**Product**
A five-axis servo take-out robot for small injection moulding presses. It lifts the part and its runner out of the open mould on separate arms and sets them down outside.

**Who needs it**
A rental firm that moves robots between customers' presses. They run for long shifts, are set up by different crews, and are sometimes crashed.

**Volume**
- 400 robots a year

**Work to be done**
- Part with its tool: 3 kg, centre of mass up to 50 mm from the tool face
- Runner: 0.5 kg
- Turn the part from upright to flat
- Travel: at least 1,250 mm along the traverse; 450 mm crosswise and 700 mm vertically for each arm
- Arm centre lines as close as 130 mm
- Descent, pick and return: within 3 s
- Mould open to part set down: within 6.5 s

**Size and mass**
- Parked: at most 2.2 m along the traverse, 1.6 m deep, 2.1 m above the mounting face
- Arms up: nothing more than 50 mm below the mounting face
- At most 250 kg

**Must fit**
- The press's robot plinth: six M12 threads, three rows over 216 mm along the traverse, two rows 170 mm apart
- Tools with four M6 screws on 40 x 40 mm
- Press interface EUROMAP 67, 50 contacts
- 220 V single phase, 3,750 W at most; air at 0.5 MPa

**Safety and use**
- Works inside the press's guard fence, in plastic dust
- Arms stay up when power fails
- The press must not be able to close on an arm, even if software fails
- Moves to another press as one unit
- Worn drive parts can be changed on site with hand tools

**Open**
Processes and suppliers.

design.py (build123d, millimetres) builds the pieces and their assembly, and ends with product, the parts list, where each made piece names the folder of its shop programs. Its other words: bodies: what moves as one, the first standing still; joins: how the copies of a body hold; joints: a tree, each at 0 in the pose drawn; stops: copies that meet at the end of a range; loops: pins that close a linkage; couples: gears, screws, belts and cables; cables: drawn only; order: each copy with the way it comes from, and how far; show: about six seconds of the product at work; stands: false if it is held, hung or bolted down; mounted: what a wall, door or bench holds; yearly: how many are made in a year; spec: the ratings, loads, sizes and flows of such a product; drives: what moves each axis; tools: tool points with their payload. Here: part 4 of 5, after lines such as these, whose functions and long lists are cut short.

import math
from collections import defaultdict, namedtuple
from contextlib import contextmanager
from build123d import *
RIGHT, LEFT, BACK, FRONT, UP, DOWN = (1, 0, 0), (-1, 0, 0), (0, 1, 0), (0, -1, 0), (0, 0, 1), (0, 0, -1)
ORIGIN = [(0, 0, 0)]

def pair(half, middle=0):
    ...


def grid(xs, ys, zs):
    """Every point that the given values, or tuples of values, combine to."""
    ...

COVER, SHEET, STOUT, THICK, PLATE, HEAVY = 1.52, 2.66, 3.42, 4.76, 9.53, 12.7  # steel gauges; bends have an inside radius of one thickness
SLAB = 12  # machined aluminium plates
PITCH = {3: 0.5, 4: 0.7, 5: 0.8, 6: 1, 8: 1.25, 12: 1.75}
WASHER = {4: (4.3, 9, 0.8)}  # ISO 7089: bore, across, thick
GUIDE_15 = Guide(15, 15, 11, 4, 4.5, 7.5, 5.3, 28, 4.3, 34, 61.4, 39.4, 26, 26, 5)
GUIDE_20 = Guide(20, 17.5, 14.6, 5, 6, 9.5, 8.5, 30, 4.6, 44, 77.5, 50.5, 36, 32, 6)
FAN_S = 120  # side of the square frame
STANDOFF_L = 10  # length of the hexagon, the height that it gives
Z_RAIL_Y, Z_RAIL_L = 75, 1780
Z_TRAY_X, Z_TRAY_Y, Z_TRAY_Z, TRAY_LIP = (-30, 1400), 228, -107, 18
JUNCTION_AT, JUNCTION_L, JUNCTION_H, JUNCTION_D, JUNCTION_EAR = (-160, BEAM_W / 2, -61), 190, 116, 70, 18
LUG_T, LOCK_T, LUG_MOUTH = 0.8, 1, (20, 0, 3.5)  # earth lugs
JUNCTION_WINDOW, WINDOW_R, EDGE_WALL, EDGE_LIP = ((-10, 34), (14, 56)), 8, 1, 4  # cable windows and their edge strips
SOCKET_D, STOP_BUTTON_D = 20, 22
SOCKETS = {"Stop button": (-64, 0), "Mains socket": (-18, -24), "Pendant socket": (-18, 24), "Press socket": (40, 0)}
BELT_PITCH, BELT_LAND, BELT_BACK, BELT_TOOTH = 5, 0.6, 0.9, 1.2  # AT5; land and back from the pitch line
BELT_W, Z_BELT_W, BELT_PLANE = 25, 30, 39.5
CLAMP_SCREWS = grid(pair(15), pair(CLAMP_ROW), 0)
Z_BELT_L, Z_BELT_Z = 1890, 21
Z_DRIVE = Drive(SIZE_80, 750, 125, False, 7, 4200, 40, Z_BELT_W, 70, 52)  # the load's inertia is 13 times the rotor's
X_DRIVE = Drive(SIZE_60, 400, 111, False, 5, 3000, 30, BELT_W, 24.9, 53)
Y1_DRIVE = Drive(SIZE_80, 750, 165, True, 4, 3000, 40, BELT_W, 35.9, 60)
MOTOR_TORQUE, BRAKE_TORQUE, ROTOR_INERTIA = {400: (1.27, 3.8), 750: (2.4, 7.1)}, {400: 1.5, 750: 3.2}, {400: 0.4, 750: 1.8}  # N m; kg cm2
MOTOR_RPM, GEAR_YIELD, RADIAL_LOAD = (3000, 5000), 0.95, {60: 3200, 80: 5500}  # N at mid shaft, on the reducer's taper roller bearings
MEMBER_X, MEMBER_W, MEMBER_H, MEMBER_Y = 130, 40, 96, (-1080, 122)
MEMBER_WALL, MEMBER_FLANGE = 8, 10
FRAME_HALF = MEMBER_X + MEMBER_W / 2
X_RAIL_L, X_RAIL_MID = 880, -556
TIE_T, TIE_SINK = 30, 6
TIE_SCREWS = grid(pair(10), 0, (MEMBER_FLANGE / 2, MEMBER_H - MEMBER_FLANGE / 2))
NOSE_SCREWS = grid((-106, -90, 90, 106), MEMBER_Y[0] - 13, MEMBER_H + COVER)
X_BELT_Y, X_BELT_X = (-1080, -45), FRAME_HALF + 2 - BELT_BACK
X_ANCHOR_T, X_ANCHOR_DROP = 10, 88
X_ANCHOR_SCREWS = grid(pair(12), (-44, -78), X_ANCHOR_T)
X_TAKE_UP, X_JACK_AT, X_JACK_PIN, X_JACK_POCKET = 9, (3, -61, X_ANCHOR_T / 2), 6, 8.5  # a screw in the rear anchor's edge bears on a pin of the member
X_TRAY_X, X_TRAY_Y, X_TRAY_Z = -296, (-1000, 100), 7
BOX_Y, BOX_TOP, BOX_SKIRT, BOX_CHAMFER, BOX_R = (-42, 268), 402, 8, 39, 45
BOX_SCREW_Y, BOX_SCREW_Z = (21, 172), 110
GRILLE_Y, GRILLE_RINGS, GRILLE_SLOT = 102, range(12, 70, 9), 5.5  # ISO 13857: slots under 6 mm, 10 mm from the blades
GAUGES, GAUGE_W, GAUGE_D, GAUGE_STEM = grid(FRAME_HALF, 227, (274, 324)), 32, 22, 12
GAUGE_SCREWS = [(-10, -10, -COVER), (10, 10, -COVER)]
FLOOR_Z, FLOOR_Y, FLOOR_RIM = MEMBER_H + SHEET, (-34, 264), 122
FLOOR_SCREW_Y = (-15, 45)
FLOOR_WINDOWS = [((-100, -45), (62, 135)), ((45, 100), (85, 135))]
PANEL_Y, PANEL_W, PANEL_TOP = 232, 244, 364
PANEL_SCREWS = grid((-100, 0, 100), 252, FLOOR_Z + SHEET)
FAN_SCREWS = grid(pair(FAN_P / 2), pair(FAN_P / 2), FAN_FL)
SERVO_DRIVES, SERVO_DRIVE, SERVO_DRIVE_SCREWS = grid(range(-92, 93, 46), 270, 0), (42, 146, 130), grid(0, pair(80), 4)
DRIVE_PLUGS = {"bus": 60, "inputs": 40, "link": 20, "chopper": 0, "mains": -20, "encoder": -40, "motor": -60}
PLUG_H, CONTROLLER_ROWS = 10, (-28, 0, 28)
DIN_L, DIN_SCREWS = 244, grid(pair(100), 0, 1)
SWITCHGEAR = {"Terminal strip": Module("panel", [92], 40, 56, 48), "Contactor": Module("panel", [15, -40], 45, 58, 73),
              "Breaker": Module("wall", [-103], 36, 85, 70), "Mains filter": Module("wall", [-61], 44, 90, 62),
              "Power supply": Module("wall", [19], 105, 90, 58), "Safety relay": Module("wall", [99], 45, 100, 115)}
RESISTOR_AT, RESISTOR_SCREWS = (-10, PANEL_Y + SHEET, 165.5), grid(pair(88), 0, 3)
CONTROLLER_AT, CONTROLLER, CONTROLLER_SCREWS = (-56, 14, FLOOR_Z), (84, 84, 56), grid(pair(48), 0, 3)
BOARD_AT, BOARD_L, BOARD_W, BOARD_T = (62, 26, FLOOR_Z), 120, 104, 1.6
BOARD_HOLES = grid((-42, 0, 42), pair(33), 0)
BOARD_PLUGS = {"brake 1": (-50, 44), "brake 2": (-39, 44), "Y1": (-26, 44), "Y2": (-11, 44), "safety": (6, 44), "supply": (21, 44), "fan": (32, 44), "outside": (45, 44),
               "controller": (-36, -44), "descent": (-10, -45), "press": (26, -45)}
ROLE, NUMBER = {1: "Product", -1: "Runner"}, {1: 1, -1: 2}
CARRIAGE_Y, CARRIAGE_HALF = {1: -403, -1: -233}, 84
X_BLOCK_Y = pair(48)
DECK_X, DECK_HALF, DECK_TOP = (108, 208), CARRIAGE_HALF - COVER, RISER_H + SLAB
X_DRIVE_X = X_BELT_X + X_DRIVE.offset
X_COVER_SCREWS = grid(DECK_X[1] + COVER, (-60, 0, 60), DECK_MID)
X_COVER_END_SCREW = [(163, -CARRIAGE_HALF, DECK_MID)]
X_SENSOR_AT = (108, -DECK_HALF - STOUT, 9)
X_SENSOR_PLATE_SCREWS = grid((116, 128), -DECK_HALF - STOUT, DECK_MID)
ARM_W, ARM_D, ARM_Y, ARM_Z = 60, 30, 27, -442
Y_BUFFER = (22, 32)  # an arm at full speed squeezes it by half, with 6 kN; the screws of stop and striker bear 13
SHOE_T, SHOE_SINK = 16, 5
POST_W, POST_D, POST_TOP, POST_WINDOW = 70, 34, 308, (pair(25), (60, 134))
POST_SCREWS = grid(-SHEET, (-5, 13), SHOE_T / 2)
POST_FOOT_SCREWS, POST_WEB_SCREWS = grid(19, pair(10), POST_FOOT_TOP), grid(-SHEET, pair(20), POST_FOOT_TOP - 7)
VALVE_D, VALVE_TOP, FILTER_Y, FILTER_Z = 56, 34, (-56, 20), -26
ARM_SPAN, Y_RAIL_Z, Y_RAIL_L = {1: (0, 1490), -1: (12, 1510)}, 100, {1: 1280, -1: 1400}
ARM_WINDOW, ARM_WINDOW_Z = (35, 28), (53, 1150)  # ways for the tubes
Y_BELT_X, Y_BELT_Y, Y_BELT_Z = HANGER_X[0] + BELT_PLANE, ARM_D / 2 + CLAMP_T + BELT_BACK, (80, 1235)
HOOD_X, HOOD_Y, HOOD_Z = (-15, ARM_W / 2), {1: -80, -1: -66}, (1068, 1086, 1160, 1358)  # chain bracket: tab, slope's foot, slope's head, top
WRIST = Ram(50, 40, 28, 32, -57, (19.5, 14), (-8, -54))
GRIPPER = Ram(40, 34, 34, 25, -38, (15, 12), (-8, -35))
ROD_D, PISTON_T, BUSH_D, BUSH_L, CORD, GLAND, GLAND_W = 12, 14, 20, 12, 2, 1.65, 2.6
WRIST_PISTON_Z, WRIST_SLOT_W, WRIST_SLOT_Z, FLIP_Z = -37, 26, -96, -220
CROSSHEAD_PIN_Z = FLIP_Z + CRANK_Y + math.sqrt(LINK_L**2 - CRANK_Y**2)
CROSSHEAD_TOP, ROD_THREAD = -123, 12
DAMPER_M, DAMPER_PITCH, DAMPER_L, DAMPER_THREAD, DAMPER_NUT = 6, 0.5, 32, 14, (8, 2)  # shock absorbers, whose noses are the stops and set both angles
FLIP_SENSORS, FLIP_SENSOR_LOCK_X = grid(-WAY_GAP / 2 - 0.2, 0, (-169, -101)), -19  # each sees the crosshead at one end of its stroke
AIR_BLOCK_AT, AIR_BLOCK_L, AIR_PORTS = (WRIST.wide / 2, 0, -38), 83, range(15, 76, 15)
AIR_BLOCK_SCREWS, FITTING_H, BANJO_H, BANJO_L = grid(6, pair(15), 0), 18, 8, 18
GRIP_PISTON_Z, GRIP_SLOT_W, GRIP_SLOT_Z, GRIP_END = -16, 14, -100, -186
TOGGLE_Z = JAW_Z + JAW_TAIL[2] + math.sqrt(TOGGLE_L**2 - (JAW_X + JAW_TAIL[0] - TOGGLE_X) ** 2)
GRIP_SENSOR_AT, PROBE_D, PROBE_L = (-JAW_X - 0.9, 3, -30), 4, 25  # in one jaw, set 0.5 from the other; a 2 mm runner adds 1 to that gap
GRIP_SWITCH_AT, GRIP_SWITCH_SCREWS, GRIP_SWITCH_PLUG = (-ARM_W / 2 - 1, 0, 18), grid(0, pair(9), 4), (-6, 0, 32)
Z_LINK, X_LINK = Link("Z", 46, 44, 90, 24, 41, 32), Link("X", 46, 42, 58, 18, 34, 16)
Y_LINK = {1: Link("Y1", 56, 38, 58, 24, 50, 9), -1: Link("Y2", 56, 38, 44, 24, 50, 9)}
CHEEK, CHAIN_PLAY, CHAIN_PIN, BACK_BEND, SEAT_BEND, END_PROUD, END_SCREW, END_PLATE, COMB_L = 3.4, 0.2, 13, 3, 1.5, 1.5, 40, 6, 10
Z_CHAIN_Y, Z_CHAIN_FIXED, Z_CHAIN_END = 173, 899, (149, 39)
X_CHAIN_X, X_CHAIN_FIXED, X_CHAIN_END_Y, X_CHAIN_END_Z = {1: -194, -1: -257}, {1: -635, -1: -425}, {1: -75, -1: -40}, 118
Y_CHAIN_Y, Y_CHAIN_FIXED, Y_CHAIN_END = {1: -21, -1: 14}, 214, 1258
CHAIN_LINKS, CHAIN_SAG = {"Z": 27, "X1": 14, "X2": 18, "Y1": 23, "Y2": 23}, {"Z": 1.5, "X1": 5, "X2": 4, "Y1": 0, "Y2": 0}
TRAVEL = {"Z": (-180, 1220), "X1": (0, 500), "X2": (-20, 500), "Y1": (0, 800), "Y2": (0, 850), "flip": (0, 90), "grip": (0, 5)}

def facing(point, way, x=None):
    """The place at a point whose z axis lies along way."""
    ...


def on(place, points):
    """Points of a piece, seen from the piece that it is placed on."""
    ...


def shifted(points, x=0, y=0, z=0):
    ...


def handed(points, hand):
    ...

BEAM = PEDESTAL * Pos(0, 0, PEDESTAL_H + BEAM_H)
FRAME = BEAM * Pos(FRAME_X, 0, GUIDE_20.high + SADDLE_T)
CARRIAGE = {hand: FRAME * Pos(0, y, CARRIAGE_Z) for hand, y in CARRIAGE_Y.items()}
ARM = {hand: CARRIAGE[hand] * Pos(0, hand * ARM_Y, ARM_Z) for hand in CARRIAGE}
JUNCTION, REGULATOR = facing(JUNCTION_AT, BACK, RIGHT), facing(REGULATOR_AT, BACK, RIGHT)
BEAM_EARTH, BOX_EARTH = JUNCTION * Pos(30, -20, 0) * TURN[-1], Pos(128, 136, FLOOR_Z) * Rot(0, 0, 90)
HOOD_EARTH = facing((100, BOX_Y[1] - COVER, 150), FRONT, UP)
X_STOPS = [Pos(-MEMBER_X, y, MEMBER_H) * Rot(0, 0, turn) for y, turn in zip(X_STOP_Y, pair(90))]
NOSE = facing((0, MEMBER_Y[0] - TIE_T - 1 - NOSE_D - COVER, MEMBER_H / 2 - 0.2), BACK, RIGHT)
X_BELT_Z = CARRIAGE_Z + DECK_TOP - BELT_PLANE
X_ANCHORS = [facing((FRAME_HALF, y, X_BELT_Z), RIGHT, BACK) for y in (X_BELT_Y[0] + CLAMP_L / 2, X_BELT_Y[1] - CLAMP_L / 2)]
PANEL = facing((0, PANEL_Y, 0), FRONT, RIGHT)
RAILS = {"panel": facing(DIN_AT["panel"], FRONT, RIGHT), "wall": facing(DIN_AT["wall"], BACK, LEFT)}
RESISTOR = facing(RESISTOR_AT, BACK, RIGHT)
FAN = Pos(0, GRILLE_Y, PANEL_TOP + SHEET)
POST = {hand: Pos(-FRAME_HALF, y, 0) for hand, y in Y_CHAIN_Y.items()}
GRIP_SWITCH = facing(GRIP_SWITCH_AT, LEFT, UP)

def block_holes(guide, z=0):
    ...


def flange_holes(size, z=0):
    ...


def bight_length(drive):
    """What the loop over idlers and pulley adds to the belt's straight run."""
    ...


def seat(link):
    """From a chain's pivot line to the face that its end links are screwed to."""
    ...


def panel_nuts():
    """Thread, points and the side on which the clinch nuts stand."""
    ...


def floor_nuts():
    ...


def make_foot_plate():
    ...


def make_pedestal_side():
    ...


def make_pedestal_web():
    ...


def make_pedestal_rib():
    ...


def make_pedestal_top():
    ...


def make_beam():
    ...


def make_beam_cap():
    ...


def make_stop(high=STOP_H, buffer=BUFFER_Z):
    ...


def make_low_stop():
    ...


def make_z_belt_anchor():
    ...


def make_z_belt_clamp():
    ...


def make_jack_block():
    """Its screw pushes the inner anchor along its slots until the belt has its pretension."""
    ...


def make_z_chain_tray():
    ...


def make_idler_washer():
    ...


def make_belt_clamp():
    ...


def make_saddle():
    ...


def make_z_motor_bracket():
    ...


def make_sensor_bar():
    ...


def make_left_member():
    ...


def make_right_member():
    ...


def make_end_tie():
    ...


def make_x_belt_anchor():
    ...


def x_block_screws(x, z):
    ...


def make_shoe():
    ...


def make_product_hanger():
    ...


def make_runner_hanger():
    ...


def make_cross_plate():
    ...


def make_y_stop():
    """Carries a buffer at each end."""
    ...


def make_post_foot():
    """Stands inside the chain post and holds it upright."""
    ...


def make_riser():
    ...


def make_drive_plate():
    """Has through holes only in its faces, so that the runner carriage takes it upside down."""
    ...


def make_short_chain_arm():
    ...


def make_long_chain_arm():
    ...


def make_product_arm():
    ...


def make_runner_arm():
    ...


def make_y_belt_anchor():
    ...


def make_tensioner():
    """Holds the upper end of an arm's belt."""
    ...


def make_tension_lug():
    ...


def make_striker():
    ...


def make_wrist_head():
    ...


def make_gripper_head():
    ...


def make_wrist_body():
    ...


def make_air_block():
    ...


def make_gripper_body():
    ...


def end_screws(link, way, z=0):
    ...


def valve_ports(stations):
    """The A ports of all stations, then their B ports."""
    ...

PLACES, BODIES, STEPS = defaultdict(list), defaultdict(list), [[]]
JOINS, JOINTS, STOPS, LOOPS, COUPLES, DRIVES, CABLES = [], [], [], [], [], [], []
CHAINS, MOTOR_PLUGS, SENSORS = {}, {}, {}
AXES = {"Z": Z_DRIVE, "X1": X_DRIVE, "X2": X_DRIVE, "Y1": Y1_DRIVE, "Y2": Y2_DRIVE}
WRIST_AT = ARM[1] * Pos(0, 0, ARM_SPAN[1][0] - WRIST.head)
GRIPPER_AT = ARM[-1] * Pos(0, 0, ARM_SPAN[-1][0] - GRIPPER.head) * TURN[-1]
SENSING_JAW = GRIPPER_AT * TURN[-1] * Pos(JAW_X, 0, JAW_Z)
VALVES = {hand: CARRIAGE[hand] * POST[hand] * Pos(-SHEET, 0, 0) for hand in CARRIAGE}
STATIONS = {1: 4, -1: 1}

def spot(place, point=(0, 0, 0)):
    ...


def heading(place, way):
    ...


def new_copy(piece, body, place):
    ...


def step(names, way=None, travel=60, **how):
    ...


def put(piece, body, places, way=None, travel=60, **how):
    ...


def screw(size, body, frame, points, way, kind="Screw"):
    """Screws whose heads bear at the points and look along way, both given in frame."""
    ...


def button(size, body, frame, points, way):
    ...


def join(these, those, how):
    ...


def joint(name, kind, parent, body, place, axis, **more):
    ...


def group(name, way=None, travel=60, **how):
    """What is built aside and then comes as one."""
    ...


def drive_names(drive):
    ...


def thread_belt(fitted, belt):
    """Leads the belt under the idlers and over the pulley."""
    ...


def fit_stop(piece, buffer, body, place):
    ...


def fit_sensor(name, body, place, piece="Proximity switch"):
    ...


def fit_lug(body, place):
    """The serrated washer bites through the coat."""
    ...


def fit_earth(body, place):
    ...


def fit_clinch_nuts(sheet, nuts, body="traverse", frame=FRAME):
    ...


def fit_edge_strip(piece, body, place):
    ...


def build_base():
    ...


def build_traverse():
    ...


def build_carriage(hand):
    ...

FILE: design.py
def mount_carriage(hand):
    """The blocks go onto the rails one by one; the carriage is set on them and screwed down where they stand."""
    n, role, frame = NUMBER[hand], ROLE[hand], CARRIAGE[hand]
    body, away, travel = f"{role.lower()} carriage", (0, -hand, 0), CARRIAGE_Y[hand] - MEMBER_Y[0] + 120
    for y in reversed(X_BLOCK_Y):
        put("X guide block", body, [frame * facing(q, UP, BACK) for q in grid(pair(MEMBER_X), y, 0)], FRONT, travel)
    put("Riser", body, [frame * Pos(q) for q in grid(MEMBER_X, X_BLOCK_Y, 0)], UP)
    with group(body, path=[[0, 0, 2], [0, -travel, 0]]):
        crosswise = build_carriage(hand)
    screw("M4x16", body, frame, x_block_screws(-MEMBER_X, SHOE_T - SHOE_SINK + 1), UP)
    put("Washer M4", body, [frame * Pos(q) for q in x_block_screws(MEMBER_X, DECK_TOP)], UP, 10)
    screw("M4x45", body, frame, x_block_screws(MEMBER_X, DECK_TOP + WASHER[4][2]), UP)
    put("Drive cover", body, frame, RIGHT)
    button("M4x8", body, frame, X_COVER_SCREWS, RIGHT)
    button("M4x8", body, frame, handed(X_COVER_END_SCREW, hand), away)
    put("X sensor plate", body, frame * Pos(0, -hand * (DECK_HALF + STOUT / 2), 0), away)
    button("M4x10", body, frame, handed(X_SENSOR_PLATE_SCREWS, hand), away)
    fit_sensor(f"X{n}", body, frame * facing(handed([X_SENSOR_AT], hand)[0], away, UP))
    put("Post foot", body, frame * POST[hand], UP)
    screw("M6x50", body, frame * POST[hand], POST_FOOT_SCREWS, UP)
    put("Chain post", body, frame * POST[hand], LEFT)
    fit_edge_strip("Post edge strip", body, VALVES[hand] * facing((0, 0, 0), RIGHT, BACK))
    button("M5x10", body, frame * POST[hand], POST_WEB_SCREWS, LEFT)
    put(f"{role} valve island", body, VALVES[hand], LEFT)
    screw("M5x65", body, frame * POST[hand], shifted(POST_SCREWS, -VALVE_D), LEFT)
    return crosswise


def build_crosswise():
    body = "traverse"
    fit_stop("Low stop", "Small buffer", body, FRAME * X_STOPS[1])
    drives = [mount_carriage(hand) for hand in (-1, 1)]  # then the right rail's screws are tightened, following the carriages along it
    fit_stop("Stop", "Small buffer", body, FRAME * X_STOPS[0])
    jack = FRAME * X_ANCHORS[1] * Pos(X_JACK_AT)
    join(put("Dowel 6x16", body, jack * Pos(0, 0, -X_JACK_AT[2] - MEMBER_WALL), RIGHT, 20), ["Right member-1"], "press")
    for anchor in X_ANCHORS:
        put("X belt anchor", body, FRAME * anchor, RIGHT)
        screw("M6x20", body, FRAME * anchor, X_ANCHOR_SCREWS, UP)
    screw("M5x25", body, jack, [(X_JACK_PIN / 2 + 25, 0, 0)], RIGHT)
    belt = put("X belt", body, FRAME * facing((X_BELT_X, sum(X_BELT_Y) / 2, X_BELT_Z), DOWN, BACK), in_place="threaded")
    join(["X belt anchor-1", "X belt anchor-2"], belt, "clamp")
    for drive in drives:
        thread_belt(drive, belt)
    for anchor in X_ANCHORS:
        put("Belt clamp", body, FRAME * anchor * Pos(0, 0, X_BELT_X - BELT_LAND - FRAME_HALF), UP)
        screw("M5x16", body, FRAME * anchor, shifted(CLAMP_SCREWS, z=X_ANCHOR_T), UP)
    put("End tie", body, FRAME * Pos(0, MEMBER_Y[0], 0), FRONT)
    screw("M5x35", body, FRAME, [q for x in pair(MEMBER_X) for q in shifted(TIE_SCREWS, x, MEMBER_Y[0] - TIE_T + TIE_SINK)], FRONT)
    put("Nose cover", body, FRAME * NOSE, FRONT)
    button("M4x8", body, FRAME, NOSE_SCREWS, UP)


def fit_switchgear(rail, way):
    body, place = "traverse", FRAME * RAILS[rail]
    top_hat = put("DIN rail", body, place, way)
    screw("M4x6", body, place, DIN_SCREWS, UP)
    for x, name in sorted((x, name) for name, module in SWITCHGEAR.items() if module.rail == rail for x in module.places):
        join(put(name, body, place * Pos(x, 0), heading(place, RIGHT), DIN_L), top_hat, "clamp")


def build_electrics():
    body, panel = "traverse", FRAME * PANEL
    with group("box floor", UP):
        fit_clinch_nuts(put("Box floor", body, FRAME), floor_nuts())
        for side in ("Left", "Right"):
            fit_edge_strip(f"{side} edge strip", body, FRAME * Pos(0, 0, MEMBER_H))
    screw("M5x10", body, FRAME, grid(pair(MEMBER_X), FLOOR_SCREW_Y, FLOOR_Z), UP)
    fit_earth(body, FRAME * BOX_EARTH)
    put("Motion controller", body, FRAME * Pos(CONTROLLER_AT), UP)
    screw("M4x8", body, FRAME * Pos(CONTROLLER_AT), CONTROLLER_SCREWS, UP)
    board = FRAME * Pos(BOARD_AT)
    put("Standoff", body, [board * Pos(q) for q in BOARD_HOLES], UP, 10)
    put("Relay board", body, board * Pos(0, 0, STANDOFF_L), UP)
    screw("M3x6", body, board, shifted(BOARD_HOLES, z=STANDOFF_L + BOARD_T), UP)
    fit_switchgear("wall", BACK)
    with group("wired panel", UP, 100):
        fit_clinch_nuts(put("Mounting panel", body, FRAME), panel_nuts())
        fit_switchgear("panel", FRONT)
        for at in SERVO_DRIVES:
            put("Servo drive", body, panel * Pos(at), FRONT, 200)
            screw("M4x10", body, panel * Pos(at), SERVO_DRIVE_SCREWS, UP)
        step([new_copy("Fan frame", body, FRAME * FAN), new_copy("Fan rotor", "fan", FRAME * FAN)], UP)
        for q in FAN_SCREWS:
            put("Button screw M4x10", body, FRAME * FAN * Pos(q), path=[[0, 0, 12], [q[0], 0, 0]])
    joint("fan", "hinge", body, "fan", FRAME * FAN, UP)
    screw("M5x8", body, FRAME, PANEL_SCREWS, UP)
    put("Braking resistor", body, FRAME * RESISTOR, BACK)
    screw("M4x8", body, FRAME * RESISTOR, RESISTOR_SCREWS, UP)


def close_box():
    body = "traverse"
    with group("hood", UP, 400):  # corner seams, TIG welded and ground flush
        hood = put("Box hood", body, FRAME)
        join(put("Box left side", body, FRAME * Pos(-FRAME_HALF, 0, 0), LEFT) + put("Box right side", body, FRAME * Pos(FRAME_HALF - COVER, 0, 0), RIGHT), hood, "weld")
        button("M5x10", body, FRAME * HOOD_EARTH, [(0, 0, -COVER)], DOWN)
        fit_lug(body, FRAME * HOOD_EARTH)
        put("Nut M5", body, FRAME * HOOD_EARTH * Pos(0, 0, LOCK_T + LUG_T), FRONT, 10)
        for at in GAUGES:
            put("Pressure switch", body, FRAME * facing(at, RIGHT, BACK), RIGHT)
            put("Screw M3x6", body, [FRAME * facing(at, RIGHT, BACK) * facing(q, DOWN) for q in GAUGE_SCREWS], path=[[-30, 0, 0], [0, 0, -BOX_TOP]])
    for way in (LEFT, RIGHT):
        button("M4x8", body, FRAME, grid(way[0] * FRAME_HALF, BOX_SCREW_Y, BOX_SCREW_Z), way)


# ---- Cable chains: every link is a body, hinged to the one before

Chain = namedtuple("Chain", "link frame end way bodies places")


def chain_angles(axis, travel=0):
    """The angle at each pivot when the axis stands at travel: the bend has rolled half as far."""
    chain, total = CHAINS[axis], 180 - CHAIN_SAG[axis]
    start, each = CHAIN_LINKS[axis] / 3, chain.link.bend - 4
    for _ in range(40):
        angles = [each * max(0, min(k + 1, start + total / each) - max(k, start)) for k in range(CHAIN_LINKS[axis])]
        ways = [math.radians(sum(angles[:k + 1])) for k in range(len(angles))]
        start += (chain.end[0] + chain.way * travel - chain.link.pitch * sum(map(math.cos, ways))) / (2 * chain.link.pitch)
        each *= chain.link.pitch * sum(map(math.sin, ways)) / chain.end[2]
    return angles


def fit_chain(axis, link, fixed, moving, frame, end, way, fixed_screw, moving_screw):
    chain = CHAINS[axis] = Chain(link, frame, spot(frame.inverse() * end), way, [fixed], [frame])
    put(f"{link.name} chain fixed end", fixed, frame, heading(frame, UP), 20)
    button(fixed_screw[0], fixed, frame, end_screws(link, -1, -fixed_screw[1]), DOWN)
    pivot = frame
    for k, angle in enumerate(chain_angles(axis), 1):
        body, pivot = f"{axis} link {k}", pivot * Rot(0, -angle, 0)
        step([new_copy(f"{link.name} chain link", body, pivot), new_copy(f"{link.name} chain pins", body, pivot)], in_place="opened")
        back = BACK_BEND if k > 1 else SEAT_BEND  # bent back, the first link meets its tray or post
        joint(body, "hinge", chain.bodies[-1], body, pivot, FRONT, range=[round(-back - angle, 2), round(link.bend - angle, 2)], limp=True)
        chain.bodies.append(body)
        chain.places.append(pivot)
        pivot = pivot * Pos(link.pitch, 0, 0)
    last = frame * Pos(chain.end) * Rot(0, 180, 0)
    step([new_copy(f"{link.name} chain moving end", moving, last), new_copy(f"{link.name} chain pins", moving, last)], in_place="opened")
    button(moving_screw[0], moving, last, end_screws(link, 1, -moving_screw[1]), DOWN)
    LOOPS.append({"between": [chain.bodies[-1], moving], "at": spot(last), "axis": heading(last, BACK)})
    chain.bodies.append(moving)
    chain.places.append(last)


def build_chains():
    # at full stroke the Z chain's bend stands 240 beyond its tray, on the stops of its links
    fit_chain("Z", Z_LINK, "base", "traverse", BEAM * Pos(Z_CHAIN_FIXED, Z_CHAIN_Y, Z_TRAY_Z + seat(Z_LINK)),
              FRAME * Pos(Z_CHAIN_END[0], Z_CHAIN_Y, Z_CHAIN_END[1]), 1, ("M5x8", SHEET), ("M5x8", SHEET))
    for hand, piece in ((1, "Short chain arm"), (-1, "Long chain arm")):
        n, frame, body, lane = NUMBER[hand], CARRIAGE[hand], f"{ROLE[hand].lower()} carriage", X_CHAIN_X[hand]
        put(piece, body, frame * POST[hand], LEFT)
        fit_chain(f"Y{n}", Y_LINK[hand], body, f"{ROLE[hand].lower()} arm", frame * POST[hand] * facing((seat(Y_LINK[hand]), 0, Y_CHAIN_FIXED), RIGHT, UP),
                  ARM[hand] * Pos(HOOD_X[1] - seat(Y_LINK[hand]), Y_CHAIN_Y[hand] - hand * ARM_Y, Y_CHAIN_END), -1, ("M5x12", SHEET + STOUT), ("M5x8", COVER))
        fit_chain(f"X{n}", X_LINK, "traverse", body, FRAME * facing((lane, X_CHAIN_FIXED[hand], X_TRAY_Z + seat(X_LINK)), UP, FRONT),
                  frame * Pos(lane, X_CHAIN_END_Y[hand], X_CHAIN_END_Z), 1, ("M5x8", SHEET), ("M5x10", STOUT))


build_base()
build_traverse()
build_crosswise()
build_chains()
build_electrics()
close_box()


# ======== Cables and air tubes

BLACK, GREY, GREEN, PINK = "black rubber", "grey rubber", "#4d7a3a rubber", "#dda088 rubber"
BLUE, ORANGE, EARTH, YELLOW = "#1f6fe0 plastic", "#ee7020 plastic", "#8fbf2f rubber", "#d8b820 rubber"
MOTOR_CABLES = (("motor", 7), ("encoder", 6))  # 4 x 1 mm2 and three shielded pairs
Leg = namedtuple("Leg", "body frame corners")
Lane = namedtuple("Lane", "axis across level")
DRIVE_X = dict(zip(("X1", "Y1", "Z", "X2", "Y2"), (x for x, _, _ in SERVO_DRIVES)))
CONTROLLER_PORTS = on(Pos(CONTROLLER_AT), grid(range(-30, 31, 15), CONTROLLER_ROWS, CONTROLLER[2] + PLUG_H))


def leg(body, frame, *corners):
    """Corners on one body; ... keeps a coordinate of the corner before."""
    points = [corners[0]]
    for corner in corners[1:]:
        points.append([old if new is ... else new for old, new in zip(points[-1], corner)])
    return Leg(body, frame, [Vector(*q) for q in points])


def in_box(*corners):
    return leg("traverse", FRAME, *corners)


def cable(d, finish, *stretches):
    """Through legs, with their corners rounded, and through lanes of the chains, link by link."""
    through = []
    for stretch in stretches:
        if isinstance(stretch, Lane):
            chain = CHAINS[stretch.axis]
            through += [[body, spot(place, (chain.link.pitch / 2, *stretch[1:])), heading(place, RIGHT)] for body, place in zip(chain.bodies[1:-1], chain.places[1:-1])]
            continue
        body, frame, points = stretch
        sides = [b - a for a, b in zip(points, points[1:])]
        turns = [0] + [math.tan(math.radians(a.get_angle(b)) / 2) for a, b in zip(sides, sides[1:])] + [0]
        room = [min(4 * d, side.length / (a + b or 1)) for side, a, b in zip(sides, turns, turns[1:])]
        cuts = [turn * min(a, b) for turn, a, b in zip(turns, room[:1] + room, room + room[-1:])]
        for start, side, a, b in zip(points, sides, cuts, cuts[1:]):
            for s in (a, side.length - b) if side.length - a - b > 1 else (a,):
                through.append([body, spot(frame, start + side.normalized() * s), heading(frame, side.normalized())])
    CABLES.append({"d": d, "finish": finish, "through": through})


def mouth(lane, end, frame):
    """Where a lane lies in the fixed (0) or the moving (-1) end link."""
    return spot(frame.inverse() * CHAINS[lane.axis].places[end], (15 if end else -15, *lane[1:]))


def plug(place, frame, lead=0):
    return spot(frame.inverse() * place, (0, 0, lead))


def terminal(name, row, column=0, k=0):
    """Rows count upward and columns toward +x."""
    module = SWITCHGEAR[name]
    x, y, z = spot(RAILS[module.rail], (module.places[k], row * (module.high / 2 - 8), module.deep - 14))
    return [x + 11 * column, y, z]


def drive_plug(axis, name, higher=0):
    return spot(PANEL, (DRIVE_X[axis], SERVO_DRIVES[0][1] + DRIVE_PLUGS[name] + higher, SERVO_DRIVE[2] + PLUG_H))


def board_plug(name):
    return spot(Pos(BOARD_AT), (*BOARD_PLUGS[name], STANDOFF_L + BOARD_T + PLUG_H))


def down_to(point, z):
    """From a rising cable across at a height, and down into a plug."""
    return (..., ..., z), (*point[:2], ...), point


def to_lug(place):
    return [spot(place * Pos(x, 0, 0), LUG_MOUTH) for x in (16, 0)]


def to_safety_relay(row, column):
    """From under the drives up the box's left side into a terminal."""
    x, y, z = terminal("Safety relay", row, column)
    return (min(x, -120), 118 + 8 * row + 3 * column, 180), (..., ..., z - 22), (..., 96, z), (x, y + 10, z), (x, y, z)


def wire_supply():
    """From the connector box and the regulator through the Z chain."""
    def behind(name, aside=0, deep=14):
        x, y = SOCKETS[name]
        return x, y + aside, JUNCTION_D - deep

    def from_socket(pin, way_out, lane):
        y, z = way_out
        return leg("base", BEAM, spot(JUNCTION, pin), (..., y, ...), (-92, ..., z), (-40, ..., ...), (200, *mouth(lane, 0, BEAM)[1:]), mouth(lane, 0, BEAM))

    def into_box(lane, x, y, *corners):
        return in_box(mouth(lane, -1, FRAME), (x, ..., ...), (..., y, ...), *corners)

    mains, breaker = Lane("Z", 12, 0), terminal("Breaker", -1)
    cable(10, BLACK, from_socket(behind("Mains socket"), (112, -86), mains), mains, into_box(mains, 52, 92, (..., ..., 150), (breaker[0], 54, 195), (..., ..., breaker[2]), breaker))
    earth, block = Lane("Z", 12, 9), terminal("Terminal strip", 1, 1)
    cable(4, EARTH, from_socket(behind("Mains socket", 7), (122, -88), earth), earth, into_box(earth, 60, 126, (..., ..., block[2]), (block[0], ..., ...), block))
    cable(4, EARTH, leg("base", BEAM, *[spot(JUNCTION, behind("Mains socket", -7, deep)) for deep in (14, 35)], *to_lug(BEAM_EARTH)))
    pendant = Lane("Z", -2, 0)
    cable(8, GREY, from_socket(behind("Pendant socket"), (112, -74), pendant), pendant, into_box(pendant, 66, 106, *down_to(CONTROLLER_PORTS[14], 190)))
    press, guard = Lane("Z", -16, -4), Lane("Z", -16, 8)
    cable(10, GREY, from_socket(behind("Press socket", 2), (112, -61), press), press, into_box(press, 78, 98, *down_to(board_plug("press"), 170)))
    cable(8, GREY, from_socket(behind("Press socket", 14), (123, -75), guard), guard, into_box(guard, 54, 112, (..., ..., 180), *to_safety_relay(1, -1)))
    # both stop channels: safety relay > one contact each of the button > pendant socket and the pendant's stop > safety relay
    out, back = Lane("Z", -2, 10), Lane("Z", -2, -10)
    cable(5, YELLOW, from_socket(behind("Stop button", deep=30), (122, -60), out), out, into_box(out, 52, 121, (..., ..., 180), *to_safety_relay(1, 0)))
    for side in pair(5):
        cable(3, YELLOW, leg("base", BEAM * JUNCTION, behind("Stop button", side, 30), (..., ..., 8), (*behind("Pendant socket", side)[:2], ...), behind("Pendant socket", side)))
    cable(5, YELLOW, from_socket(behind("Pendant socket", 7), (131, -86), back), back, into_box(back, 53, 128, (..., ..., 180), *to_safety_relay(1, 1)))
    sense = Lane("Z", -30, 0)
    cable(4, BLUE, from_regulator(0, sense), sense, into_box(sense, 92, 112, (..., ..., 150), *to_gauge(0, -3)))


def from_regulator(k, lane):
    return leg("base", BEAM, spot(REGULATOR, (20, 0, 16 + 12 * k)), (-278, ..., ...), (..., ..., -126), (-60, ..., ...), (-40, ..., -86),
               (200, *mouth(lane, 0, BEAM)[1:]), mouth(lane, 0, BEAM))


def to_gauge(k, higher):
    """Up the box's right side in a service loop, whose 450 of slack let the hood be lifted off and set beside the box."""
    _, y, z = GAUGES[k]
    return (121 + 8 * k + higher * 2 / 3, 110, 180), (..., -24, 192), (..., ..., z + higher), (..., y, ...), (FRAME_HALF - GAUGE_STEM, ..., ...)


def wire_box():
    """Switchgear, drives, controller and relay board among themselves."""
    def bridge(d, finish, a, b, y):
        cable(d, finish, in_box(a, (..., y, ...), (b[0], ..., b[2]), b))

    bridge(7, BLACK, terminal("Breaker", 1), terminal("Mains filter", 1), 48)
    bridge(7, BLACK, terminal("Mains filter", -1, -1), terminal("Power supply", -1, 1), 40)
    bridge(7, BLACK, terminal("Mains filter", -1, 1), terminal("Contactor", 1), 48)
    bridge(7, BLACK, terminal("Contactor", -1), terminal("Contactor", -1, 0, 1), 146)
    bridge(7, BLACK, terminal("Contactor", 1, 0, 1), terminal("Terminal strip", -1), 138)
    bridge(7, BLACK, terminal("Terminal strip", 1), drive_plug("Y2", "mains", 6), 48)
    order = list(DRIVE_X)[::-1]
    for k, (a, b) in enumerate(zip(order, order[1:])):
        higher = 6 if k % 2 else -6
        bridge(7, BLACK, drive_plug(a, "mains", higher), drive_plug(b, "mains", higher), 68)
        bridge(6, BLACK, drive_plug(a, "link", higher), drive_plug(b, "link", higher), 68)
        bridge(5, GREY, drive_plug(a, "bus", higher), drive_plug(b, "bus", higher), 68)
    cable(5, GREY, in_box(drive_plug("X1", "bus", -6), (*CONTROLLER_PORTS[2][:2], ...), CONTROLLER_PORTS[2]))
    chopper = drive_plug("Y2", "chopper")
    cable(6, BLACK, in_box(spot(RESISTOR, (80, -12, 10)), (138, ..., ...), (..., 190, 205), (..., 68, chopper[2]), (chopper[0], ..., ...), chopper))
    cable(4, BLACK, in_box(spot(RESISTOR, (-80, -12, 10)), (-134, ..., ...), *to_safety_relay(-1, -1)))  # its thermal switch
    cable(6, YELLOW, in_box(terminal("Contactor", 1, -1, 1), (..., 140, ...), *to_safety_relay(-1, 0)))  # both coils, and both mirror contacts in series
    bridge(5, YELLOW, terminal("Contactor", 1, 1, 1), terminal("Contactor", 1, -1), 150)
    cable(4, EARTH, in_box(terminal("Terminal strip", -1, 1), (..., 184, ...), *to_lug(BOX_EARTH)))
    above, lug = to_lug(HOOD_EARTH)  # the loop lets the hood be lifted off
    cable(4, EARTH, in_box(terminal("Terminal strip", 1, -1), (..., 165, ...), (136, ..., 182), (..., 256, ...), (..., ..., 345), (*above[:2], ...), lug))
    for start, name, y in ((terminal("Power supply", -1, -1), "supply", 34), (terminal("Safety relay", -1, 1), "safety", 86)):
        cable(5, GREY, in_box(start, (..., y, ...), *down_to(board_plug(name), 180)))
    inputs = drive_plug("Y1", "inputs", -6)
    cable(4, GREY, in_box(board_plug("descent"), (..., ..., 190), (inputs[0], 44, 205), (..., ..., inputs[2]), inputs))
    bridge(4, GREY, drive_plug("Y1", "inputs", 6), drive_plug("Y2", "inputs", 6), 56)
    cable(8, GREY, in_box(board_plug("controller"), *down_to(CONTROLLER_PORTS[12], 196)))
    cable(4, BLACK, in_box(board_plug("fan"), (..., ..., 150), (14, 30, 215), (..., ..., PANEL_TOP + 16), (0, GRILLE_Y - FAN_S / 2, ...)))
    for k in range(len(GAUGES)):
        cable(4, BLACK, in_box(CONTROLLER_PORTS[9 + k], (..., ..., 184), (90, 110, 170), *to_gauge(k, 3)))
    for k, (name, port) in enumerate((("outside", board_plug("outside")), ("Z in", CONTROLLER_PORTS[7]), ("Z out", CONTROLLER_PORTS[8]))):
        cable(4, BLACK, in_box(plug(SENSORS[name], FRAME), (..., ..., 62 - 12 * k), (160, 106, ...), (..., ..., -6), (..., 136 + 5 * k, ...), (86, ..., ...), (..., 122 - 5 * k, 30),
                               *down_to(port, 180)))


def from_drive(axis, name):
    """A motor's power or encoder cable as far as the left window of the box floor."""
    x, (y, under) = -93 + 10 * list(DRIVE_X).index(axis), {"motor": (66, 80), "encoder": (58, 69)}[name]
    return drive_plug(axis, name), (..., y, ...), (x, under, 140)


def to_x_chain(lane):
    """Down from that window, out at the box's left side and along the tray."""
    x, y, z = mouth(lane, 0, FRAME)
    return (..., ..., z), (..., 100 - x / 4, ...), (x, ..., ...), (x, y, z)


def wire_carriage(hand):
    n, frame, body = NUMBER[hand], CARRIAGE[hand], f"{ROLE[hand].lower()} carriage"
    chain, post_y, island = f"X{n}", Y_CHAIN_Y[hand], -FRAME_HALF - SHEET
    loop = [(x, -97 * hand, z) for x, z in ((-54, 70), (-112, -12), (-56, -50), (20, -4), (104, 58))]
    cable(13, PINK, leg(body, frame, *loop))  # sleeve over the X motor's cables

    def through_post(lane):
        return mouth(lane, -1, frame), (..., post_y + 15 + lane.across / 8, ...), (-95 - lane.across / 2, ..., ...)

    for k, (name, d) in enumerate(MOTOR_CABLES):
        lane, end = Lane(chain, 16 - 11 * k, -6), MOTOR_PLUGS[f"X{n}"][k]
        near, far = pair(40, X_DRIVE_X)
        coil = [(115, -52 * hand, 115 + 7 * k), (near + 8, -38 * hand, 160 + 7 * k), (far, ..., ...), (..., 38 * hand, ...), (100 - 8 * k, ..., 170)]
        cable(d, BLACK, in_box(*from_drive(f"X{n}", name), *to_x_chain(lane)), lane,
              leg(body, frame, *through_post(lane), *shifted(loop, y=6 * k - 3), *coil, plug(end, frame, 33 + 8 * k), plug(end, frame)))
        lane, end = Lane(chain, 16 - 11 * k, 6), MOTOR_PLUGS[f"Y{n}"][k]
        drop = [(-74, -hand * (62 + 8 * k), 50), (..., ..., -170), (-260, -hand * 80, -250)]
        cable(d, GREEN, in_box(*from_drive(f"Y{n}", name), *to_x_chain(lane)), lane, leg(body, frame, *through_post(lane), *drop, plug(end, frame, 42), plug(end, frame)))
    lane, end = Lane(chain, -4, 6), MOTOR_PLUGS[f"Y{n}"][0] * Pos(7, 0, 0)
    cable(4, BLACK, in_box(board_plug(f"brake {n}"), (..., ..., 140 + 6 * n), (-45 - 10 * n, 112, ...), *to_x_chain(lane)), lane,
          leg(body, frame, *through_post(lane), (-74, -hand * 54, 50), (..., ..., -160), (-260, -hand * 70, -230), plug(end, frame, 30), plug(end, frame)))
    lane, port = Lane(chain, -6, -6), CONTROLLER_PORTS[3 + n]
    cable(7, GREY, in_box(port, (..., ..., 188), (-97 + 10 * n, 96, ...), *to_x_chain(lane)), lane,
          leg(body, frame, mouth(lane, -1, frame), (..., post_y + 62, ...), (island - 30, ..., 4), (..., post_y + 34, ...)))
    feed, lane = Lane("Z", 27, 6 * hand), Lane(chain, -16, 0)
    x, y, z = mouth(lane, 0, FRAME)
    cable(8, BLUE, from_regulator(n, feed), feed, in_box(mouth(feed, -1, FRAME), (90, ..., ...), (50, 185 + 5 * hand, -10), (-55, ..., ...), (-115, 171 + 5 * hand, z), (x, ..., ...), (x, y, z)),
          lane, leg(body, frame, mouth(lane, -1, frame), (..., post_y + 70, ...), (island - 46, ..., 4), (..., post_y + 34, ...)))
    cable(4, BLACK, leg(body, frame, plug(SENSORS[f"X{n}"], frame), (..., ..., 62), (20, -hand * 86, -4), (-62, ..., -38), (-85, ..., 30), (island - 12, ..., ...),
                        (..., post_y - hand * 50, 4), (..., post_y - hand * 34, ...)))
    lane, switch = Lane(chain, -4, 12), plug(SENSORS[f"Y{n}"], frame)  # the arm-up switch works its relay on the board directly
    cable(4, BLACK, in_box(board_plug(f"Y{n}"), (..., ..., 152 + 6 * n), (-45 - 10 * n, 124, ...), *to_x_chain(lane)), lane,
          leg(body, frame, *through_post(lane), (..., hand * 74, 56), (24, ..., ...), (switch[0], hand * 59, 48), (..., ..., switch[2]), switch))


def pipe_arm(hand, lines):
    """Each line (d, finish, port, lane, x in the profile, corners below it) from the valve island through the Y chain and the hollow arm."""
    role, frame, arm = ROLE[hand].lower(), CARRIAGE[hand], ARM[hand]
    low, high = ARM_WINDOW_Z
    for d, finish, port, lane, x, corners in lines:
        inlet, y, shift = mouth(lane, 0, frame), -4.5 * hand if d > 4 else 3 * hand, 3 if d > 4 else -5
        cable(d, finish, leg(f"{role} carriage", frame, spot(frame.inverse() * VALVES[hand], port), (..., ..., 62), (*inlet[:2], 108), inlet), lane,
              leg(f"{role} arm", arm, mouth(lane, -1, arm), (..., ..., 1215), (x, -34 * hand, high + 21 - shift), (..., y, high - 13 - hand * y - shift),
                  (..., ..., low + 12 - hand * y - shift), (..., 32 * hand, low - 19 - shift), *corners))


def pipe_wrist():
    ports, wrist, lines = valve_ports(STATIONS[1]), ARM[1].inverse() * WRIST_AT, []
    block, mouth_z = wrist * Pos(AIR_BLOCK_AT), SLAB / 2 + FITTING_H
    # stations: the wrist's valve, the valve of the tool's gripper, and two ejectors, whose B ports are for blow-off and gauge
    flip, tool = (ports[0], ports[4]), (ports[2], ports[3], ports[1], ports[5], ports[6])
    for k, x in enumerate(AIR_PORTS):
        top = spot(block, (x, 0, mouth_z))
        lines.append((6, BLUE if k < 2 else ORANGE, tool[k], Lane("Y1", 8 * k - 16, 3), 6 * k - 11, [(top[0], 22 - 4 * k, 4 + 4 * k), (*top[:2], -24), top]))
    for k, z in enumerate(WRIST.ports):
        x, y, z = spot(wrist, (-WRIST.wide / 2 - BANJO_H, 0, z - BANJO_L))
        lines.append((4, GREY, flip[k], Lane("Y1", 8 * k - 4, -4), 6 * k - 12, [(x, 28 + 6 * k, -20), (..., ..., z - 17), (..., y, ...), (x, y, z)]))
    for k, at in enumerate(FLIP_SENSORS):
        x, y, z = spot(wrist * Pos(at), (-PROBE_L, 0, 0))
        lines.append((3, BLACK, (-15, 16 * k - 16, 18), Lane("Y1", 24 * k - 12, -4), 5 * k,
                      [(-14 + 5 * k, 26, -30), (..., ..., z + 40), (x - 10, ..., z + 14), (..., y + 14, z), (..., y, ...), (x, y, z)]))
    pipe_arm(1, lines)
    for k in range(2):  # the tool's tubes, looped back until a tool is fitted
        cable(6, BLUE, leg("product arm", ARM[1] * block, (AIR_PORTS[k], 0, -mouth_z), (..., 8 * k - 4, -88), (AIR_PORTS[k + 3], ..., ...), (..., 0, -mouth_z)))
    for k, (finish, x, reach) in enumerate(((ORANGE, -34, -76), (BLUE, -42, -100), (BLUE, -49, -92))):  # valves to ejector and filter
        cable(6, finish, leg("product carriage", VALVES[1], (x, ports[k][1], VALVE_TOP), (..., ..., 84 - 6 * k), (..., reach, 68), (..., ..., FILTER_Z), (..., FILTER_Y[0], ...)))
    sense = Lane("X1", -12, 9)
    cable(4, BLUE, in_box(*map(tuple, in_box(*to_gauge(1, -3)).corners[::-1]), (90, 122, 190), (-77, ..., ...), *to_x_chain(sense)), sense,
          leg("product carriage", VALVES[1], mouth(sense, -1, VALVES[1]), (..., 41, ...), (*ports[-1][:2], 63), ports[-1]))

def pipe_gripper():
    gripper, lines = ARM[-1].inverse() * GRIPPER_AT, []
    for k, (port, z) in enumerate(zip(valve_ports(STATIONS[-1]), GRIPPER.ports)):
        x, y, z = spot(gripper, (-GRIPPER.wide / 2 - BANJO_H, BANJO_L, z))
        lines.append((4, BLACK, port, Lane("Y2", 8 * k - 4, -4), 12 - 6 * k, [(x, -36 - 6 * k, z + 30), (..., ..., z), (x, y, z)]))
    x, y, z = spot(gripper * GRIP_SWITCH, GRIP_SWITCH_PLUG)
    pipe_arm(-1, lines + [(4, GREY, (-15, 20, 18), Lane("Y2", 0, 4), -6, [(x, ..., z + 20), (..., ..., z - 18), (..., y, ...), (x, y, z)])])
    tail, socket = Vector(GRIP_SENSOR_AT) + (PROBE_L, 0, 0), spot(GRIP_SWITCH, (6, 8, 14))
    cable(3, BLACK, leg("right jaw", SENSING_JAW, tuple(tail), (tail.X + 14, ..., ...), (..., ..., 0)), leg("runner arm", GRIPPER_AT, (*socket[:2], -70), socket))


def wire_robot():
    wire_supply()
    wire_box()
    for k, ((name, d), end) in enumerate(zip(MOTOR_CABLES, MOTOR_PLUGS["Z"])):
        cable(d, BLACK, in_box(*from_drive("Z", name), (..., ..., 70), plug(end, FRAME, 30 + 10 * k), plug(end, FRAME)))
    for hand in CARRIAGE:
        wire_carriage(hand)
    pipe_wrist()
    pipe_gripper()


wire_robot()


# ======== One take-out cycle

CYCLE = [  # seconds, and where the axes go
    (0.5, {"X1": 230, "X2": 92, "flip": 90, "grip": 5}),  # over the open mould
    (0.9, {"Y1": 672, "Y2": 672}),  # down
    (0.3, {"X1": 322, "X2": 46}),  # up to part and runner
    (0.2, {"grip": 0}),
    (0.3, {"X1": 230, "X2": 92}),  # strip them
    (0.9, {"Y1": 0, "Y2": 0}),
    (1.6, {"Z": 1104}),  # out of the press
    (0.2, {"grip": 5}),  # drop the runner
    (0.9, {"Y1": 560, "flip": 0}),  # set the part down
]


def show():
    now, steps, drawn = dict.fromkeys(TRAVEL, 0), [], {axis: chain_angles(axis) for axis in CHAINS}
    pivots = {}
    for seconds, goal in CYCLE:
        count = max([1] + [round(abs(goal[a] - now[a]) / CHAINS[a].link.pitch) for a in goal if a in CHAINS])
        for k in range(1, count + 1):
            move = {axis: round(now[axis] + (goal[axis] - now[axis]) * k / count, 3) for axis in goal}
            for axis in CHAINS:
                angles = chain_angles(axis, move.get(axis, now[axis]))
                for i in range(1, len(angles) - 1):
                    name, value = f"{axis} link {i + 1}", round(angles[i] - drawn[axis][i], 3)
                    if pivots.get(name) != value:
                        move[name] = pivots[name] = value
            steps.append({"move": move, "seconds": round(seconds / count, 3), "steady": True})
        now.update(goal)
    return steps


# ======== List of pieces

S235, DC01, C45, FREE_CUTTING = "mild steel S235", "steel DC01", "steel C45", "free-cutting steel 11SMnPb30"
AL6061, AL6063, STAINLESS, BRONZE = "aluminium 6061-T6", "aluminium 6063-T6", "stainless steel 303", "phosphor bronze"
WHITE, ANODISED, BLACKENED, ZINC = "#e9eeee paint", "aluminium", "blackened steel", "zinc steel"
MADE = {
    (S235, WHITE): ["Foot plate", "Pedestal side", "Pedestal web", "Pedestal rib", "Pedestal top", "Short chain arm", "Long chain arm"],
    (AL6063, WHITE): ["Beam", "Left member", "Right member"],
    (AL6063, ANODISED): ["Product arm", "Runner arm"],
    ("ABS", "#dfe7e6 plastic"): ["Beam cap"],
    (S235, BLACKENED): ["Stop", "Low stop", "Z belt clamp", "X belt anchor", "Idler washer"],
    (AL6061, "black anodised aluminium"): ["Saddle", "Product hanger", "Runner hanger", "Tensioner", "Tension lug", "Z belt anchor", "Belt clamp", "Jack block"],
    (AL6061, ANODISED): ["Z motor bracket", "Sensor bar", "End tie", "Shoe", "Cross plate", "Riser", "Drive plate", "Y belt anchor",
                         "Wrist head", "Wrist body", "Gripper head", "Gripper body", "Air block", "Y stop", "Striker", "Post foot"],
    (DC01, WHITE): ["Z chain tray", "Connector box", "Nose cover", "X chain tray", "Z chain bracket", "Box floor", "Box hood", "Box left side",
                    "Box right side", "Drive cover", "Belt guard", "Chain post", "Product chain bracket", "Runner chain bracket"],
    (DC01, ZINC): ["Flag", "X flag", "Zone strip", "End washer", "Mounting panel", "Arm cap"],
    (S235, ZINC): ["X sensor plate", "Y sensor plate"],
    (FREE_CUTTING, BLACKENED): ["Idler", "Idler sleeve", "Idler spacer"],
    (STAINLESS, "stainless steel"): ["Wrist piston", "Gripper piston"],
    (BRONZE, "bronze"): ["Rod bush", "Crosshead", "Knuckle", "Toggle head"],
    (C45, "nickel"): ["Flip link", "Flip plate", "Toggle link", "Jaw"],
    ("FR4", "green plastic"): ["Relay board"],
}


def threads(points, way, d, depth, male=False, pitch=None):
    return [{"male": male, "d": d, "pitch": pitch or PITCH[d], "from": q, "to": tuple(Vector(q) + Vector(way) * depth)} for q in points]


def unit(name, material, finish, grams, tapped=None, **more):
    return {"bought": name, "material": material, "finish": finish, "grams": round(grams, 2), **({"threads": tapped} if tapped else {}), **more}


def pieces():
    found = {name: {"folder": name.lower().replace(" ", "_"), "material": material, "finish": finish} for (material, finish), names in MADE.items() for name in names}
    for rod, crown, head, pin in (("Wrist piston", WRIST_PISTON_Z, "Crosshead", CROSSHEAD_PIN_Z), ("Gripper piston", GRIP_PISTON_Z, "Toggle head", TOGGLE_Z)):
        found[rod]["threads"] = threads([(0, 0, CROSSHEAD_TOP - crown - 2.5)], DOWN, 8, ROD_THREAD - 2.5, True)
        found[head]["threads"] = threads([(0, 0, CROSSHEAD_TOP - pin)], DOWN, 8, ROD_THREAD + 2)
    standards = {"Screw": "ISO4762", "Button screw": "ISO7380", "Set screw": "ISO4026", "Nut": "ISO4032", "Clinch nut": "CLINCH", "Washer": "ISO7089"}
    for name in PLACES:
        kind, _, size = name.rpartition(" ")
        if kind in standards:
            found[name] = {"bought": f"{standards[kind]} {size}", "finish": BLACKENED if kind == "Screw" else "steel"}
        elif kind in ("Dowel", "Diamond pin"):
            d, length = map(int, size.split("x"))
            sold = f"hardened dowel pin {d} m6 x {length}, steel, " + ("ISO 8734" if kind == "Dowel" else "with a diamond locating head")
            found[name] = unit(sold, "steel", "ground steel", 0.0061 * d * d * length)
    found["Bearing outer ring"] = found["Bearing inner ring"] = {"bought": "BEARING 6001"}
    for name, bore in O_RINGS.items():
        found[name] = {"bought": f"ORING {bore:g}x{CORD}", "material": "rubber NBR"}
    for axis, g, length, rail_grams, block_grams in (("Z", GUIDE_20, Z_RAIL_L, 2.21, 300), ("X", GUIDE_15, X_RAIL_L, 1.45, 180),
                                                     ("Y1", GUIDE_15, Y_RAIL_L[1], 1.45, 180), ("Y2", GUIDE_15, Y_RAIL_L[-1], 1.45, 180)):
        sold = f"profile rail and carriage {g.rail_w}, standard, {length} long, {17.8 if g is GUIDE_20 else 11.4} kN"
        found[f"{axis} rail"] = unit(sold, "bearing steel", "#55524e steel", rail_grams * length)
        found[f"{axis} guide block"] = unit(sold, "bearing steel", "ground steel", block_grams, threads(block_holes(g), DOWN, g.screw, g.deep))
    for drive in AXES.values():
        size, (motor, reducer, pulley) = drive.size, drive_names(drive)
        grams = {400: (1330, 2100), 750: (2860, 3600)}[drive.watts][drive.brake]
        sold = f"AC servo motor 220 V {drive.watts} W, {MOTOR_RPM[0]} rpm rated and {MOTOR_RPM[1]} at most, rotor {ROTOR_INERTIA[drive.watts]} kg cm2, 17-bit absolute encoder"
        sold += f", 24 V spring brake {BRAKE_TORQUE[drive.watts]} N m" * drive.brake
        found[motor] = unit(sold, "steel", "#26262a paint", 0.75 * grams)
        found[motor + " rotor"] = unit(sold, "steel", "steel", 0.25 * grams)
        grams = {60: 1200, 80: 2400}[size.square]
        sold = f"planetary gearbox, frame {size.square}, {drive.ratio}:1, output for overhung pulleys, {RADIAL_LOAD[size.square]} N radial"
        found[reducer] = unit(sold, "steel", "aluminium", 0.65 * grams, threads(flange_holes(size), DOWN, 5, 10) + threads(flange_holes(size, -size.reducer), UP, 5, 10))
        found[reducer + " output"] = unit(sold, "steel", "steel", 0.25 * grams, threads([(0, 0, 2 * BELT_PLANE - size.shoulder - 0.5)], DOWN, 5, 12))
        found[reducer + " input"] = unit(sold, "steel", "steel", 0.1 * grams)
        found[pulley] = unit(f"timing pulley AT5, {drive.teeth} teeth, bore {size.shaft}, keyway", "aluminium 6061", "aluminium", 0.15 * drive.teeth**2)
    for axis, (length, width) in BELTS.items():
        loops = [bight_length(drive) for drive in {"Z": [Z_DRIVE], "X": [X_DRIVE, X_DRIVE], "Y": [Y1_DRIVE]}[axis]]
        sold = f"timing belt AT5, {width} wide, high-flex steel cords, open, {BELT_PITCH * math.floor((length + sum(loops)) / BELT_PITCH)} long"
        found[f"{axis} belt"] = unit(sold, "TPU", "black rubber", 0.0033 * width * length, flexible=True)
        found[f"{axis} belt bight"] = unit(sold, "TPU", "black rubber", 0.0033 * width * loops[0], flexible=True)
    for link in (Z_LINK, X_LINK, *Y_LINK.values()):
        sold = f"cable chain {link.high} x {link.wide}, pitch {link.pitch}"
        found[f"{link.name} chain link"] = unit(sold, "PA6-GF30", "#333338 plastic", 42)
        found[f"{link.name} chain pins"] = unit(sold, "PA6-GF30", "#f0c414 plastic", 2.4)
        for end, way in (("fixed", -1), ("moving", 1)):
            found[f"{link.name} chain {end} end"] = unit(sold, "PA6-GF30", "#333338 plastic", 40, threads(end_screws(link, way), UP, 5, END_PLATE))
    for name, (d, length) in BUFFERS.items():
        found[name] = unit(f"polyurethane buffer {d} x {length} on a steel M6 stud", "steel", "#d9d5a0 plastic", 3 + d * d * length / 1000, threads(ORIGIN, DOWN, 6, 10, True))
    for role, stations in (("Product", "two 5/2 double-solenoid valves, two vacuum ejectors with valves and vacuum switches, a pressure switch for the tool's gripper"), ("Runner", "one 5/2 double-solenoid valve")):
        found[f"{role} valve island"] = unit(f"valve island 24 V with {stations}, filter and sensor inputs", "aluminium", "#d8d4cc plastic", 420)
    for name, (window, t) in EDGE_STRIPS.items():
        length = 2 * sum(b - a for a, b in window)
        found[name] = unit(f"self-gripping edge grommet strip for {t} sheet, {length} long", "rubber EPDM", "black rubber", 0.015 * length)
    port = threads(ORIGIN, DOWN, 5, 4, True)
    found.update({
        "Proximity switch": unit("inductive proximity switch 18 mm square, end sensing, 24 V, 8 mm", "PBT-GF30", "#f07818 plastic", 20),
        "Top-sensing switch": unit("inductive proximity switch 18 mm square, top sensing, 24 V, 8 mm", "PBT-GF30", "#f07818 plastic", 20),
        "Push-in fitting": unit("miniature push-in fitting M5 for 6 mm tube, 10 across flats", "brass", "nickel", 6, port),
        "Flow control": unit("banjo flow control valve M5, 4 mm tube", "brass", "nickel", 9, port),
        "Grip switch": unit("switching amplifier 24 V for an inductive head, settable threshold", "aluminium", "#a8a8a0 plastic", 80),
        "Grip sensor": unit("inductive sensor head 4 x 25, plain barrel, flush, 1 mm", "stainless steel", "stainless steel", 2),
        "Flip sensor": unit("inductive proximity switch 4 x 25, plain barrel, flush, 24 V, 1.5 mm", "stainless steel", "stainless steel", 2),
        "Shock absorber": unit("miniature shock absorber M6 x 0.5 with fixed stop, stroke 4, 0.6 J", "steel", "nickel", 5, threads(ORIGIN, DOWN, DAMPER_M, DAMPER_L, True, DAMPER_PITCH)),
        "Absorber nut": unit("thin lock nut M6 x 0.5, 8 across flats", "steel", "nickel", 0.5, threads(ORIGIN, UP, DAMPER_M, DAMPER_NUT[1], False, DAMPER_PITCH)),
        "Wrist guide band": unit("piston guide tape 4 x 1.5, filled PTFE, 94 long", "PTFE", "#6b5236 plastic", 1.5),
        "Gripper guide band": unit("piston guide tape 4 x 1.5, filled PTFE, 72 long", "PTFE", "#6b5236 plastic", 1.2),
        "Pressure switch": unit("digital vacuum and pressure switch 24 V, 32 mm square", "ABS", "#b5b0a2 plastic", 40, threads(shifted(GAUGE_SCREWS, z=COVER), UP, 3, 6)),
        "Filter regulator": unit("air filter regulator G1/4 with gauge, inlet plug and three push-in outlets, 10 bar", "aluminium", "#8c9094 paint", 380),
        "Servo drive": unit("AC servo drive 220 V single phase, up to 750 W, 15 A peak, DC link terminals, braking chopper, dynamic brake, limit and quick-stop inputs", "aluminium", "#b0282c plastic", 1000),
        "Motion controller": unit("five-axis motion controller 24 V 10 W", "aluminium", "#3a3c40 plastic", 450),
        "Braking resistor": unit("braking resistor 50 ohm 200 W with thermal switch, aluminium case", "aluminium", "aluminium", 300),
        "Fan frame": unit("axial fan 120 x 120 x 25, 24 V, 135 m3/h", "pbt, glass-filled", "black plastic", 101.5),
        "Fan rotor": unit("axial fan 120 x 120 x 25, 24 V, 135 m3/h", "pbt, glass-filled, on a steel ring magnet", "dark grey plastic", 70),
        "DIN rail": unit("top-hat rail 35 x 7.5, EN 60715", "steel", ZINC, 85),
        "Terminal strip": unit("rail terminal blocks 4 mm2 with two earth terminals and rail clip", "PA6", "#8a8d90 plastic", 140),
        "Breaker": unit("circuit breaker 2-pole C20 with rail clip", "PA6", "#eeeeea plastic", 220),
        "Mains filter": unit("mains filter 250 V 20 A with rail clip", "aluminium", "aluminium", 350),
        "Contactor": unit("small contactor, 22 A a pole, mirror contact, coil 24 V with suppressor, with rail clip", "PA6", "#303236 plastic", 290),
        "Safety relay": unit("safety relay 24 V, category 4, ten monitored inputs, three instant and three delayed force-guided contacts, with rail clip", "PA6", "#f0c414 plastic", 320),
        "Power supply": unit("step-shaped power supply 24 V 150 W, 105 x 90 x 55, with input fuse and rail clip", "PC V0", "#3a3c40 plastic", 310),
        "Standoff": unit("male-female hexagon standoff M3 x 10 + 6, 5.5 across flats, brass", "brass", "brass", 2.23,
                         threads([(0, 0, -0.75)], DOWN, 3, 5.25, True) + threads([(0, 0, STANDOFF_L)], DOWN, 3, 6)),
        "Mains socket": unit("keyed circular panel socket 20 mm, 3 pins, 250 V 25 A", "zinc", "nickel", 25, threads(ORIGIN, DOWN, SOCKET_D, 14, True, 1)),
        "Pendant socket": unit("keyed circular panel socket 20 mm, 19 pins, 5 A", "zinc", "nickel", 25, threads(ORIGIN, DOWN, SOCKET_D, 14, True, 1)),
        "Press socket": unit("rectangular bulkhead connector, 50 contacts and earth, EUROMAP 67", "aluminium", "#8c9094 paint", 210),
        "Earth lug": unit("crimp ring lug M5 for 2.5 mm2, tinned", "copper", "tin", 1.8),
        "Lock washer": unit("serrated lock washer DIN 6798 A5.3", "spring steel", ZINC, 0.4),
        "Socket nut": unit("panel nut M20 x 1", "brass", "nickel", 6, threads(ORIGIN, UP, SOCKET_D, 4, False, 1)),
        "Stop button": unit("short emergency stop button, 22 mm, two NC contacts", "PA6", "red plastic", 45, threads(ORIGIN, DOWN, STOP_BUTTON_D, 14, True, 1)),
        "Stop button nut": unit("panel nut M22 x 1", "brass", "nickel", 7, threads(ORIGIN, UP, STOP_BUTTON_D, 4, False, 1)),
    })
    return found


O_RINGS = {"Rod seal": ROD_D, "Wrist piston seal": WRIST.bore - 3.5, "Wrist head seal": WRIST.bore,
           "Gripper piston seal": GRIPPER.bore - 3.5, "Gripper head seal": GRIPPER.bore}
BELTS = {"Z": (Z_BELT_L, Z_BELT_W), "X": (X_BELT_Y[1] - X_BELT_Y[0], BELT_W), "Y": (Y_BELT_Z[1] - Y_BELT_Z[0], BELT_W)}
BUFFERS = {"Z buffer": (28, 36), "Y buffer": Y_BUFFER, "Small buffer": (16, 8), "Carriage buffer": (16, 6)}
EDGE_STRIPS = {"Connector edge strip": (JUNCTION_WINDOW, COVER), "Left edge strip": (FLOOR_WINDOWS[0], SHEET),
               "Right edge strip": (FLOOR_WINDOWS[1], SHEET), "Post edge strip": (POST_WINDOW, SHEET)}


def copies(name, piece):
    return [place * piece for place in PLACES[name]]


if __name__ == "__main__":
    assembly = Compound(children=[
        *copies("Foot plate", make_foot_plate()),  # Foot plate
        *copies("Pedestal side", make_pedestal_side()),  # Pedestal side
        *copies("Pedestal web", make_pedestal_web()),  # Pedestal web
        *copies("Pedestal rib", make_pedestal_rib()),  # Pedestal rib
        *copies("Pedestal top", make_pedestal_top()),  # Pedestal top
        *copies("Short chain arm", make_short_chain_arm()),  # Short chain arm
        *copies("Long chain arm", make_long_chain_arm()),  # Long chain arm
        *copies("Beam", make_beam()),  # Beam
        *copies("Left member", make_left_member()),  # Left member
        *copies("Right member", make_right_member()),  # Right member
        *copies("Product arm", make_product_arm()),  # Product arm
        *copies("Runner arm", make_runner_arm()),  # Runner arm
        *copies("Beam cap", make_beam_cap()),  # Beam cap
        *copies("Stop", make_stop()),  # Stop
        *copies("Low stop", make_low_stop()),  # Low stop
        *copies("Z belt clamp", make_z_belt_clamp()),  # Z belt clamp
        *copies("X belt anchor", make_x_belt_anchor()),  # X belt anchor
        *copies("Idler washer", make_idler_washer()),  # Idler washer
        *copies("Saddle", make_saddle()),  # Saddle
        *copies("Product hanger", make_product_hanger()),  # Product hanger
        *copies("Runner hanger", make_runner_hanger()),  # Runner hanger
        *copies("Tensioner", make_tensioner()),  # Tensioner
        *copies("Tension lug", make_tension_lug()),  # Tension lug
        *copies("Z belt anchor", make_z_belt_anchor()),  # Z belt anchor
        *copies("Belt clamp", make_belt_clamp()),  # Belt clamp
        *copies("Jack block", make_jack_block()),  # Jack block
        *copies("Z motor bracket", make_z_motor_bracket()),  # Z motor bracket
        *copies("Sensor bar", make_sensor_bar()),  # Sensor bar
        *copies("End tie", make_end_tie()),  # End tie
        *copies("Shoe", make_shoe()),  # Shoe
        *copies("Cross plate", make_cross_plate()),  # Cross plate
        *copies("Riser", make_riser()),  # Riser
        *copies("Drive plate", make_drive_plate()),  # Drive plate
        *copies("Y belt anchor", make_y_belt_anchor()),  # Y belt anchor
        *copies("Wrist head", make_wrist_head()),  # Wrist head
        *copies("Wrist body", make_wrist_body()),  # Wrist body
        *copies("Gripper head", make_gripper_head()),  # Gripper head
        *copies("Gripper body", make_gripper_body()),  # Gripper body
        *copies("Air block", make_air_block()),  # Air block
        *copies("Y stop", make_y_stop()),  # Y stop
        *copies("Striker", make_striker()),  # Striker
        *copies("Post foot", make_post_foot()),  # Post foot
        *copies("Z chain tray", make_z_chain_tray()),  # Z chain tray
